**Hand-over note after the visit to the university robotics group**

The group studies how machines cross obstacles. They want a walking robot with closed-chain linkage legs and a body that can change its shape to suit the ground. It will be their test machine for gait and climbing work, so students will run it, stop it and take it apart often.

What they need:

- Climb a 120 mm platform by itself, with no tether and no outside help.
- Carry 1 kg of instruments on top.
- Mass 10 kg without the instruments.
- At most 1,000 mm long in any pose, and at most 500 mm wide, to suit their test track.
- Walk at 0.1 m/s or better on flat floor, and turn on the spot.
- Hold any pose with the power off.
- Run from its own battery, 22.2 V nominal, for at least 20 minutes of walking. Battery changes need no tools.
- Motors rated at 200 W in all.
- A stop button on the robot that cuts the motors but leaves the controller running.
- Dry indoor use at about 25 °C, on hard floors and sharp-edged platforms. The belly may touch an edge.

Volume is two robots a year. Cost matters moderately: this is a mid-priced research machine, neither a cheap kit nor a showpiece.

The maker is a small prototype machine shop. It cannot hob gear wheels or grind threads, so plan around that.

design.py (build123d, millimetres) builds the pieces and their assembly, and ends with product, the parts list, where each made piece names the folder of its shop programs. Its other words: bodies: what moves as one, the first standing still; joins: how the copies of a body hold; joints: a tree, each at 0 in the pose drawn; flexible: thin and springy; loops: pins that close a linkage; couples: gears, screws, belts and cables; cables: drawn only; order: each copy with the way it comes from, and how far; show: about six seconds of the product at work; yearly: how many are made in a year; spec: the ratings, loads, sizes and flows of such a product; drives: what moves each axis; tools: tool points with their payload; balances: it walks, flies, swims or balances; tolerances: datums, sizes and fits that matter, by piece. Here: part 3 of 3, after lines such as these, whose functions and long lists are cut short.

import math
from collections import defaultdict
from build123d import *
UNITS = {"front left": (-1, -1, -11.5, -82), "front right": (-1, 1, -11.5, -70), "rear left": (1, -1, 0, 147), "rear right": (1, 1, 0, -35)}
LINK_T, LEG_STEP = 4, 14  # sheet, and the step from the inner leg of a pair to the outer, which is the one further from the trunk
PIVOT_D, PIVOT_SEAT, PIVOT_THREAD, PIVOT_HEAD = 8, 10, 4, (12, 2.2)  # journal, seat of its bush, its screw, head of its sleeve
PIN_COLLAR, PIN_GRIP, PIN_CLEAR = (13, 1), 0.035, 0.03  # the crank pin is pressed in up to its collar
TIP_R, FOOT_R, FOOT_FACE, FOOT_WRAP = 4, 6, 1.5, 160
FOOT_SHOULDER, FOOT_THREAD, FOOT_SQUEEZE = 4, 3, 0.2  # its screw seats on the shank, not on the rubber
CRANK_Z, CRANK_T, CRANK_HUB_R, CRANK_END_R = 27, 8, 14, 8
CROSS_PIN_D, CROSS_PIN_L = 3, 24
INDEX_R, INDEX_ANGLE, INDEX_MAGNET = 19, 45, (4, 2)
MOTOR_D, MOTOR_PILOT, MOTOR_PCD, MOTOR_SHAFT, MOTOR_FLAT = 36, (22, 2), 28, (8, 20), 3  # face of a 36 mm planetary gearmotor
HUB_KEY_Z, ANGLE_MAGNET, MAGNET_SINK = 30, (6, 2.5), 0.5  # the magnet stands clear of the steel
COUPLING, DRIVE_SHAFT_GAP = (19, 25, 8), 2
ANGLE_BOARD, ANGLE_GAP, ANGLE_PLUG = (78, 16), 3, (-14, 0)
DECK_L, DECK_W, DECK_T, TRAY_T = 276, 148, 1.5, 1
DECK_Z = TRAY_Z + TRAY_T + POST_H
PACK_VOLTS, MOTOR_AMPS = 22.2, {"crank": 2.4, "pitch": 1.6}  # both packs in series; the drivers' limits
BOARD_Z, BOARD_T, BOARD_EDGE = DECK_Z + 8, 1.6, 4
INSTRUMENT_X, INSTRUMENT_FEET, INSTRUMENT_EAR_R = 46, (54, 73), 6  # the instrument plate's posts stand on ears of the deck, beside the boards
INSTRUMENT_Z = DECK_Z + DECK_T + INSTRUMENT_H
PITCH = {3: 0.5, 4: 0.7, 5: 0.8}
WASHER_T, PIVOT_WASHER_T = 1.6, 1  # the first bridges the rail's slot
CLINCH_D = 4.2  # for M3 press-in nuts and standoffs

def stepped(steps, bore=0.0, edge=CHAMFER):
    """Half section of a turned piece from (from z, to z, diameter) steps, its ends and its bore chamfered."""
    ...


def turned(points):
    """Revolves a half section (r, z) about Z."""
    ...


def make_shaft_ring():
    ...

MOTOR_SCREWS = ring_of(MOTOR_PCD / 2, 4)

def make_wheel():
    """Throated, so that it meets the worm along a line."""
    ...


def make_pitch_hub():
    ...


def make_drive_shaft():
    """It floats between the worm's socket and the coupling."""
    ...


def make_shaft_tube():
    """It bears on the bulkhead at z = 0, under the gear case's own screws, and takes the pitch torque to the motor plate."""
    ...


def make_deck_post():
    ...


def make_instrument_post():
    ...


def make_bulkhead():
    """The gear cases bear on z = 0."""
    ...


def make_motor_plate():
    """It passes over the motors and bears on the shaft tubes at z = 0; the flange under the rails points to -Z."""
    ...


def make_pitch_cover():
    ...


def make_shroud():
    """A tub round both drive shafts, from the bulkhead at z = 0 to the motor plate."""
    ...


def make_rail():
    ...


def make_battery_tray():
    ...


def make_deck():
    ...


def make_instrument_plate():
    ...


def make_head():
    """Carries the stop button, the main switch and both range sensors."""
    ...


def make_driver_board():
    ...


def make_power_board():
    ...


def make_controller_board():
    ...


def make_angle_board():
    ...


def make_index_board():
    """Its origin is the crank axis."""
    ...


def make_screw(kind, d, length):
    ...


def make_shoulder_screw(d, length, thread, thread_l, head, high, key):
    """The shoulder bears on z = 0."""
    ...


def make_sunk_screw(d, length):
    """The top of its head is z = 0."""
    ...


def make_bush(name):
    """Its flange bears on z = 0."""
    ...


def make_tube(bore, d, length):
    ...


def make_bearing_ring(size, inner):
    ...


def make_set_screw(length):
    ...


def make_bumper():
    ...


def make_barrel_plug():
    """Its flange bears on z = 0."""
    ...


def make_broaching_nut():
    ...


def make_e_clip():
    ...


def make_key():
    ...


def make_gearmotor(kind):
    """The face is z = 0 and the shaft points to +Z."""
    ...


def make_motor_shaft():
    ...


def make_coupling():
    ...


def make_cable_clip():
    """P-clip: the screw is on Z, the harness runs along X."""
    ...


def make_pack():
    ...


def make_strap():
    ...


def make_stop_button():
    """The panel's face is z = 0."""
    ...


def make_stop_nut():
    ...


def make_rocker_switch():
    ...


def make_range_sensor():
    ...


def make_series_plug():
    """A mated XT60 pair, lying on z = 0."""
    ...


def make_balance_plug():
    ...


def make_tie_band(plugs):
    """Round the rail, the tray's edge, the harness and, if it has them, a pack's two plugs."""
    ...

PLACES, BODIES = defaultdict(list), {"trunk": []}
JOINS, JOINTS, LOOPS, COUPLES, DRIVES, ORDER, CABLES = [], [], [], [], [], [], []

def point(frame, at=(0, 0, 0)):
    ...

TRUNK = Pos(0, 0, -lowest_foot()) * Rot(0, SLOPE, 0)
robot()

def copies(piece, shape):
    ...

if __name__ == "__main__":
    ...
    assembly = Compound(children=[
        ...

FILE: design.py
        *copies("Pitch hub", make_pitch_hub()),  # Pitch hub
        *copies("Shaft ring", make_shaft_ring()),  # Shaft ring
        *copies("Drive shaft", make_drive_shaft()),  # Drive shaft
        *copies("Shaft tube", make_shaft_tube()),  # Shaft tube
        *copies("Bulkhead", make_bulkhead()),  # Bulkhead
        *copies("Motor plate", make_motor_plate()),  # Motor plate
        *copies("Pitch cover", make_pitch_cover()),  # Pitch cover
        *copies("Shroud", make_shroud()),  # Shroud
        *copies("Rail", make_rail()),  # Rail
        *copies("Battery tray", make_battery_tray()),  # Battery tray
        *copies("Deck", make_deck()),  # Deck
        *copies("Deck post", make_deck_post()),  # Deck post
        *copies("Instrument post", make_instrument_post()),  # Instrument post
        *copies("Instrument plate", make_instrument_plate()),  # Instrument plate
        *copies("Head", make_head()),  # Head
        *copies("Driver board", make_driver_board()),  # Driver board
        *copies("Power board", make_power_board()),  # Power board
        *copies("Controller board", make_controller_board()),  # Controller board
        *copies("Angle board", make_angle_board()),  # Angle board
        *copies("Index board", make_index_board()),  # Index board
        *copies("Screw M3x8", make_screw("cap", 3, 8)),  # Screw M3x8
        *copies("Screw M3x14", make_screw("cap", 3, 14)),  # Screw M3x14
        *copies("Screw M3x16", make_screw("cap", 3, 16)),  # Screw M3x16
        *copies("Screw M4x30", make_screw("cap", 4, 30)),  # Screw M4x30
        *copies("Bright screw M3x8", make_screw("cap", 3, 8)),  # Bright screw M3x8
        *copies("Bright screw M3x10", make_screw("cap", 3, 10)),  # Bright screw M3x10
        *copies("Button screw M3x4", make_screw("button", 3, 4)),  # Button screw M3x4
        *copies("Button screw M3x6", make_screw("button", 3, 6)),  # Button screw M3x6
        *copies("Button screw M4x8", make_screw("button", 4, 8)),  # Button screw M4x8
        *copies("Button screw M4x10", make_screw("button", 4, 10)),  # Button screw M4x10
        *copies("Button screw M4x12", make_screw("button", 4, 12)),  # Button screw M4x12
        *copies("Button screw M5x12", make_screw("button", 5, 12)),  # Button screw M5x12
        *copies("Button screw M5x16", make_screw("button", 5, 16)),  # Button screw M5x16
        *copies("Tapping screw 9.5", make_screw("pan", 2.9, 9.5)),  # Tapping screw 9.5
        *copies("Tapping screw 13", make_screw("pan", 2.9, 13)),  # Tapping screw 13
        *copies("Set screw M4x4", make_set_screw(4)),  # Set screw M4x4
        *copies("Set screw M4x5", make_set_screw(5)),  # Set screw M4x5
        *copies("Grease plug", make_set_screw(4)),  # Grease plug
        *copies("Barrel plug", make_barrel_plug()),  # Barrel plug
        *copies("Pivot screw", make_sunk_screw(PIVOT_THREAD, 12)),  # Pivot screw
        *copies("Pivot washer", make_tube(4.3, PIVOT_HEAD[0], PIVOT_WASHER_T)),  # Pivot washer
        *copies("Foot screw", make_shoulder_screw(FOOT_SHOULDER, FOOT_FACE - FOOT_SQUEEZE, FOOT_THREAD, LINK_T, 6.5, 1.6, 2)),  # Foot screw
        *copies("Pivot bush", make_bush("Pivot bush")),  # Pivot bush
        *copies("Pin bush", make_bush("Pin bush")),  # Pin bush
        *copies("Crank wheel", make_wheel()),  # Crank wheel
        *copies("Pitch wheel", make_wheel()),  # Pitch wheel
        *copies("Cross pin", turned(stepped([(0, CROSS_PIN_L, CROSS_PIN_D + 0.04)], CROSS_PIN_D - 1.2, 0.2))),  # Cross pin
        *copies("Key", make_key()),  # Key
        *copies("E clip", make_e_clip()),  # E clip
        *copies("End washer", make_tube(5.3, 15, 1.2)),  # End washer
        *copies("Broaching nut", make_broaching_nut()),  # Broaching nut
        *copies("Rail washer", make_tube(4.3, 12, WASHER_T)),  # Rail washer
        *copies("Board standoff", make_tube(3, CLINCH_D, BOARD_Z - DECK_Z)),  # Board standoff
        *copies("Board spacer", make_tube(4.2, 8, ANGLE_GAP)),  # Board spacer
        *copies("Worm bearing inner ring", make_bearing_ring("6801", True)),  # Worm bearing inner ring
        *copies("Worm bearing outer ring", make_bearing_ring("6801", False)),  # Worm bearing outer ring
        *copies("Crank bearing inner ring", make_bearing_ring("688", True)),  # Crank bearing inner ring
        *copies("Crank bearing outer ring", make_bearing_ring("688", False)),  # Crank bearing outer ring
        *copies("Pitch bearing inner ring", make_bearing_ring("6901", True)),  # Pitch bearing inner ring
        *copies("Pitch bearing outer ring", make_bearing_ring("6901", False)),  # Pitch bearing outer ring
        *copies("Crank motor", make_gearmotor("crank")),  # Crank motor
        *copies("Crank motor shaft", make_motor_shaft()),  # Crank motor shaft
        *copies("Pitch motor", make_gearmotor("pitch")),  # Pitch motor
        *copies("Pitch motor shaft", make_motor_shaft()),  # Pitch motor shaft
        *copies("Coupling", make_coupling()),  # Coupling
        *copies("Index magnet", turned(stepped([(0, INDEX_MAGNET[1], INDEX_MAGNET[0])], edge=0.1))),  # Index magnet
        *copies("Angle magnet", turned(stepped([(0, ANGLE_MAGNET[1], ANGLE_MAGNET[0])], edge=0.1))),  # Angle magnet
        *copies("Cable clip", make_cable_clip()),  # Cable clip
        *copies("Battery pack", make_pack()),  # Battery pack
        *copies("Pack strap", make_strap()),  # Pack strap
        *copies("Bumper", make_bumper()),  # Bumper
        *copies("Series plug", make_series_plug()),  # Series plug
        *copies("Balance plug", make_balance_plug()),  # Balance plug
        *copies("Cable tie", make_tie_band(True)),  # Cable tie
        *copies("Harness tie", make_tie_band(False)),  # Harness tie
        *copies("Stop button", make_stop_button()),  # Stop button
        *copies("Stop nut", make_stop_nut()),  # Stop nut
        *copies("Main switch", make_rocker_switch()),  # Main switch
        *copies("Range sensor", make_range_sensor()),  # Range sensor
    ])

ALLOY, DARK, MASK = "aluminium 6061-T6", "blackened steel", "#2a68b0 plastic"
PALE, GREY, BLACK, BLUE = "#d2d0d4 anodised", "#b9b4b8 anodised", "#1c1c20 anodised", "#2f7fc4 anodised"
CRANK_MOTOR = "DC gear motor 36 mm, 24 V 30 W, 3.7:1, with Hall encoder"
PITCH_MOTOR = "DC gear motor 36 mm, 24 V 20 W, 14:1"
WORM_WHEEL = "throated worm wheel, module 1.25, 40 teeth, right hand, bore 12 with keyway"
PITCH_BEARING = "sealed ball bearing 6901-2RS, 12 x 24 x 6"  # its seals shut the grease in the case, and keep it from the angle sensor
STOP_BUTTON = "latching stop button 16 mm, 1 NC, 24 V 3 A"


def male(d, length):
    return {"male": True, "d": d, "pitch": PITCH[d], "from": [0, 0, 0], "to": [0, 0, -length]}


def female(d, start, end):
    return {"male": False, "d": d, "pitch": PITCH[d], "from": list(start), "to": list(end)}


def made(name, material, finish):
    return {name: {"folder": name.lower().replace(" ", "_"), "material": material, "finish": finish}}


MOTOR_THREADS = [female(3, (x, y, 0), (x, y, -7)) for x, y in MOTOR_SCREWS]
CRANKS = [f"{unit} crank" for unit in UNITS]


def stride(turn, front, rear):
    """All cranks on to one angle, with the front and the rear units pitched nose up."""
    return {**dict.fromkeys(CRANKS, turn), **{f"{unit} pitch": -(front if end < 0 else rear) for unit, (end, *_) in UNITS.items()}}


product = {
    "name": "Reconfigurable closed-chain legged robot",
    "yearly": 2,
    "pieces": {
        **made("Rocker", ALLOY, PALE),
        **made("Coupler", ALLOY, PALE),
        **made("Tie", ALLOY, PALE),
        **made("Shank", ALLOY, PALE),
        **made("Foot", "rubber NR", "black rubber"),
        **made("Crank", ALLOY, PALE),
        **made("Crank pin", "alloy steel 42CrMo4", "steel"),
        **made("Pivot sleeve", "aluminium 7075-T6", GREY),
        **made("Pin spacer", ALLOY, PALE),
        **made("Crank shaft", "steel C45", "steel"),
        **made("Crank lid", ALLOY, BLACK),
        **made("Gear case", ALLOY, BLACK),
        **made("Worm", "case-hardening steel 16MnCr5", "steel"),
        **made("Motor flange", ALLOY, BLACK),
        **made("Outer plate", ALLOY, GREY),
        **made("Inner plate", ALLOY, GREY),
        **made("Top plate", "phenolic laminate", "black plastic"),
        **made("Corner block", ALLOY, PALE),
        **made("Hip bracket", ALLOY, PALE),
        **made("Hip axle", "aluminium 7075-T6", GREY),
        **made("Short hip axle", "aluminium 7075-T6", GREY),
        **made("Standoff", ALLOY, PALE),
        **made("Hanger", ALLOY, PALE),
        **made("Motor cover", "PA12", "black plastic"),
        **made("Mirrored motor cover", "PA12", "black plastic"),
        **made("Pitch shaft", "steel C45", "steel"),
        **made("Pitch lid", ALLOY, BLACK),
        **made("Pitch hub", ALLOY, PALE),
        **made("Shaft ring", "steel C45", "steel"),
        **made("Drive shaft", "aluminium 7075-T6", GREY),
        **made("Shaft tube", ALLOY, "aluminium"),
        **made("Bulkhead", ALLOY, BLACK),
        **made("Motor plate", "aluminium 5052-H32", PALE),
        **made("Pitch cover", "PA12", "black plastic"),
        **made("Shroud", "PA12", "black plastic"),
        **made("Rail", "aluminium 6063-T6", "aluminium"),
        **made("Battery tray", "aluminium 5052-H32", BLUE),
        **made("Deck", "aluminium 5052-H32", BLUE),
        **made("Deck post", ALLOY, BLACK),
        **made("Instrument post", ALLOY, BLACK),
        **made("Instrument plate", "aluminium 5052-H32", BLUE),
        **made("Head", "PA12", "#e8a825 plastic"),
        **made("Driver board", "FR4", MASK),
        **made("Power board", "FR4", MASK),
        **made("Controller board", "FR4", MASK),
        **made("Angle board", "FR4", MASK),
        **made("Index board", "FR4", MASK),
        # All screws in metal are set with medium threadlocker, and the gear cases are packed with grease.
        "Screw M3x8": {"bought": "ISO4762 M3x8", "finish": DARK},
        "Screw M3x14": {"bought": "ISO4762 M3x14", "finish": DARK},
        "Screw M3x16": {"bought": "ISO4762 M3x16", "finish": DARK},
        "Screw M4x30": {"bought": "ISO4762 M4x30", "finish": DARK},
        "Bright screw M3x8": {"bought": "ISO4762 M3x8", "finish": "stainless steel"},
        "Bright screw M3x10": {"bought": "ISO4762 M3x10", "finish": "stainless steel"},
        "Button screw M3x4": {"bought": "ISO7380 M3x4", "finish": DARK},
        "Button screw M3x6": {"bought": "ISO7380 M3x6", "finish": DARK},
        "Button screw M4x8": {"bought": "ISO7380 M4x8", "finish": DARK},
        "Button screw M4x10": {"bought": "ISO7380 M4x10", "finish": DARK},
        "Button screw M4x12": {"bought": "ISO7380 M4x12", "finish": DARK},
        "Button screw M5x12": {"bought": "ISO7380 M5x12", "finish": DARK},
        "Button screw M5x16": {"bought": "ISO7380 M5x16", "finish": DARK},
        "Tapping screw 9.5": {"bought": "TAPPING 2.9x9.5", "finish": DARK},
        "Tapping screw 13": {"bought": "TAPPING 2.9x13", "finish": DARK},
        "Set screw M4x4": {"bought": "ISO4026 M4x4", "finish": DARK},
        "Set screw M4x5": {"bought": "ISO4026 M4x5", "finish": DARK},
        "Grease plug": {"bought": "ISO4026 M4x4", "finish": DARK},
        "Barrel plug": {"bought": "NBR blanking plug for a 17 mm hole", "material": "rubber NBR", "finish": "black rubber"},
        "Pivot screw": {"bought": "ISO10642 M4x12", "finish": DARK},  # 1.6 N m; it clamps its sleeve, and leaves the next link free
        "Pivot washer": {"bought": "washer ISO 7093 M4", "material": "mild steel S235", "finish": "zinc steel"},
        "Foot screw": {"bought": "step screw 4 x 1.3, M3, with locking patch", "finish": DARK, "material": "bolt steel 23MnB4", "threads": [male(FOOT_THREAD, LINK_T)]},
        # The bushes run dry, and bear 140 MPa at this pace.
        "Pivot bush": {"bought": "PTFE-lined wrapped flanged bush ISO 3547, 8 x 10 x 5.5", "material": "mild steel S235", "finish": "steel"},
        "Pin bush": {"bought": "PTFE-lined wrapped flanged bush ISO 3547, 8 x 10 x 9.5", "material": "mild steel S235", "finish": "steel"},
        # A throat takes a hob of the worm's own size, so the wheels come from a gear maker. Their flanks bear 290 MPa at the pitch drives' peak (DIN 3996).
        "Crank wheel": {"bought": WORM_WHEEL, "material": "phosphor bronze", "finish": "bronze"},
        "Pitch wheel": {"bought": WORM_WHEEL, "material": "phosphor bronze", "finish": "bronze"},
        "Cross pin": {"bought": "spring pin ISO 8752 3 x 24", "material": "spring steel", "finish": DARK},  # 3.3 across when free; drawn closed
        "Key": {"bought": "parallel key DIN 6885 A 4 x 4 x 14", "material": "steel C45", "finish": "steel"},
        "E clip": {"bought": "DIN6799 9"},
        "End washer": {"bought": "washer ISO 7093 M5", "material": "mild steel S235", "finish": "zinc steel"},
        "Broaching nut": {"bought": "knurled broaching nut M3 for laminates", "material": "free-cutting steel 11SMnPb30", "finish": "zinc steel", "threads": [female(3, (0, 0, 1.5), (0, 0, -1.5))]},
        "Rail washer": {"bought": "thick washer DIN 7349 M4", "material": "mild steel S235", "finish": "zinc steel"},  # screws across a rail's slot take 1.5 N m
        "Board standoff": {"bought": "STANDOFF M3x8"},
        "Board spacer": {"bought": "aluminium spacer 4.2 x 8 x 3", "material": ALLOY, "finish": "aluminium"},

        "Worm bearing inner ring": {"bought": "BEARING 6801", "grams": 2},
        "Worm bearing outer ring": {"bought": "BEARING 6801", "grams": 4},
        "Crank bearing inner ring": {"bought": "BEARING 688", "grams": 1.2},
        "Crank bearing outer ring": {"bought": "BEARING 688", "grams": 2.3},
        "Pitch bearing inner ring": {"bought": PITCH_BEARING, "grams": 4, "finish": "steel"},
        "Pitch bearing outer ring": {"bought": PITCH_BEARING, "grams": 7, "finish": "steel"},
        "Crank motor": {"bought": CRANK_MOTOR, "grams": 275, "finish": "steel", "threads": MOTOR_THREADS},
        "Crank motor shaft": {"bought": CRANK_MOTOR, "grams": 10, "finish": "steel"},
        "Pitch motor": {"bought": PITCH_MOTOR, "grams": 285, "finish": "steel", "threads": MOTOR_THREADS},
        "Pitch motor shaft": {"bought": PITCH_MOTOR, "grams": 10, "finish": "steel"},
        "Coupling": {"bought": "bellows coupling 8 x 8, 19 x 25, 2 N m", "material": "aluminium 7075-T6", "finish": "aluminium",
                     "threads": [female(4, (COUPLING[0] / 2, 0, z), (MOTOR_SHAFT[0] / 2, 0, z)) for z in (-COUPLING[2], COUPLING[2])]},
        "Index magnet": {"bought": "MAGNET 4x2"},
        "Angle magnet": {"bought": "MAGNET 6x2.5"},  # magnetised across its diameter
        "Cable clip": {"bought": "aluminium P-clip 7 mm, cushioned", "material": "aluminium 5052-H32", "finish": BLACK},
        # Each pack is charged by itself, at its own XT60 and balance plug; unstrapped, it lifts over the bumpers and slides out at the rear.
        "Battery pack": {"bought": "lithium polymer pack 3S 11.1 V 4000 mAh 25C, its protection board reading its thermistor", "grams": 300, "finish": "#2f7fc4 plastic"},
        "Bumper": {"bought": "FOOT 10x3"},
        "Pack strap": {"bought": "hook-and-loop strap 20 mm", "material": "fabric", "finish": "black fabric", "flexible": True},
        "Series plug": {"bought": "XT60 plug and socket 60 A", "grams": 7, "finish": "#e8b040 plastic"},
        "Balance plug": {"bought": "JST XH plug, 4 poles", "material": "PA6", "finish": "white plastic"},
        "Cable tie": {"bought": "releasable cable tie 3 x 150", "material": "PA6", "finish": "black plastic", "flexible": True},
        "Harness tie": {"bought": "cable tie 3 x 150", "material": "PA6", "finish": "black plastic", "flexible": True},
        "Stop button": {"bought": STOP_BUTTON, "grams": 16, "finish": "#d0304a plastic", "threads": [{"male": True, "d": 16, "pitch": 1, "from": [0, 0, 0], "to": [0, 0, -12]}]},
        "Stop nut": {"bought": "panel nut M16 x 1", "material": "PA6", "finish": "black plastic", "threads": [{"male": False, "d": 16, "pitch": 1, "from": [0, 0, 0], "to": [0, 0, 3]}]},
        "Main switch": {"bought": "rocker switch 19 x 13, 6 A 28 V DC", "grams": 5, "finish": "black plastic"},
        "Range sensor": {"bought": "time-of-flight range sensor 5 V 0.35 W, I2C", "grams": 5, "finish": "black plastic"},
    },
    # Only its grip in the crank's 8 H7 hole keeps a crank pin in.
    "tolerances": {"Crank pin": {"features": [{"at": [(PIVOT_D + PIN_GRIP) / 2, 0, -CRANK_T / 2], "size": "h6", "ra": 0.8}]}},
    "bodies": BODIES,
    "joins": JOINS,
    "joints": JOINTS,
    "loops": LOOPS,
    "couples": COUPLES,
    "drives": DRIVES,
    "tools": [{"on": "Instrument plate-1", "at": point(TRUNK, (INSTRUMENT_X, 0, INSTRUMENT_Z + DECK_T)), "payload_kg": 1}],  # the instruments
    "balances": True,
    # Rails. PACK: two 3S 4 Ah packs, 22.2 V; a harness joins their plugs in series and leads to J1 and the 20 A fuse on the power board.
    #   ON: from PACK through a 2 A fuse and the main switch, by two red leads to J2; it feeds the stop button and the 5 V converter.
    #   RAIL: 16 A peak, from PACK through a 30 A relay; a red and a black 1.5 mm2 lead with XT30 plugs to each driver board, 4 A each.
    #     It is first charged through 33 ohms, and the relay is held off until it is within 3 V of PACK.
    #   +5V: 2 A converter on the power board; 0.5 A to the controller and the range sensors by the orange six-core link.
    #   +3V3: 0.5 A converter on each driver board for its encoder and sensors; 0.8 A regulator on the controller.
    # Crank motor x 4: H-bridge U2 of its driver board, limited to 2.4 A, by the black harness to J2; so do its Hall encoder and the index board.
    # Pitch motor x 4: H-bridge U3, limited to 1.6 A, by a red and a black lead to J3. Angle board x 4: the white lead to J4, an analogue input.
    # Driver board x 4: serial line and select from the controller's J4 to J7, by a four-core link to J5.
    #   Thermistor TH1 lies between U2 and U3; the board sends its reading to the controller.
    # Range sensor x 2: each on an I2C bus of its own, at the controller's J2 and J3, by the thin white and yellow leads. The inertial sensor is on the controller.
    # Stop button: its closed contact feeds the relay's coil and the precharge, by two yellow leads to J3 of the power board; it cuts RAIL and leaves +5V on.
    #   The controller reads the button and RAIL. It drops the relay at a stop, if the radio is lost,
    #   or if the TH1 of any driver board reaches 90 C or is not heard; it then waits for a new start command, and refuses
    #   to drive if RAIL stays live. There is no brake, since the pitch worms lock themselves, and no fan.
    "cables": CABLES,
    "order": ORDER,
    "show": [{"move": stride(360 * turn, front, rear), "seconds": 2, "steady": True} for turn, front, rear in ((1, 28, 0), (2, -20, 20), (3, 0, 0))],
    "spec": {"grams": 10000, "volts": PACK_VOLTS, "watts": 200},
}
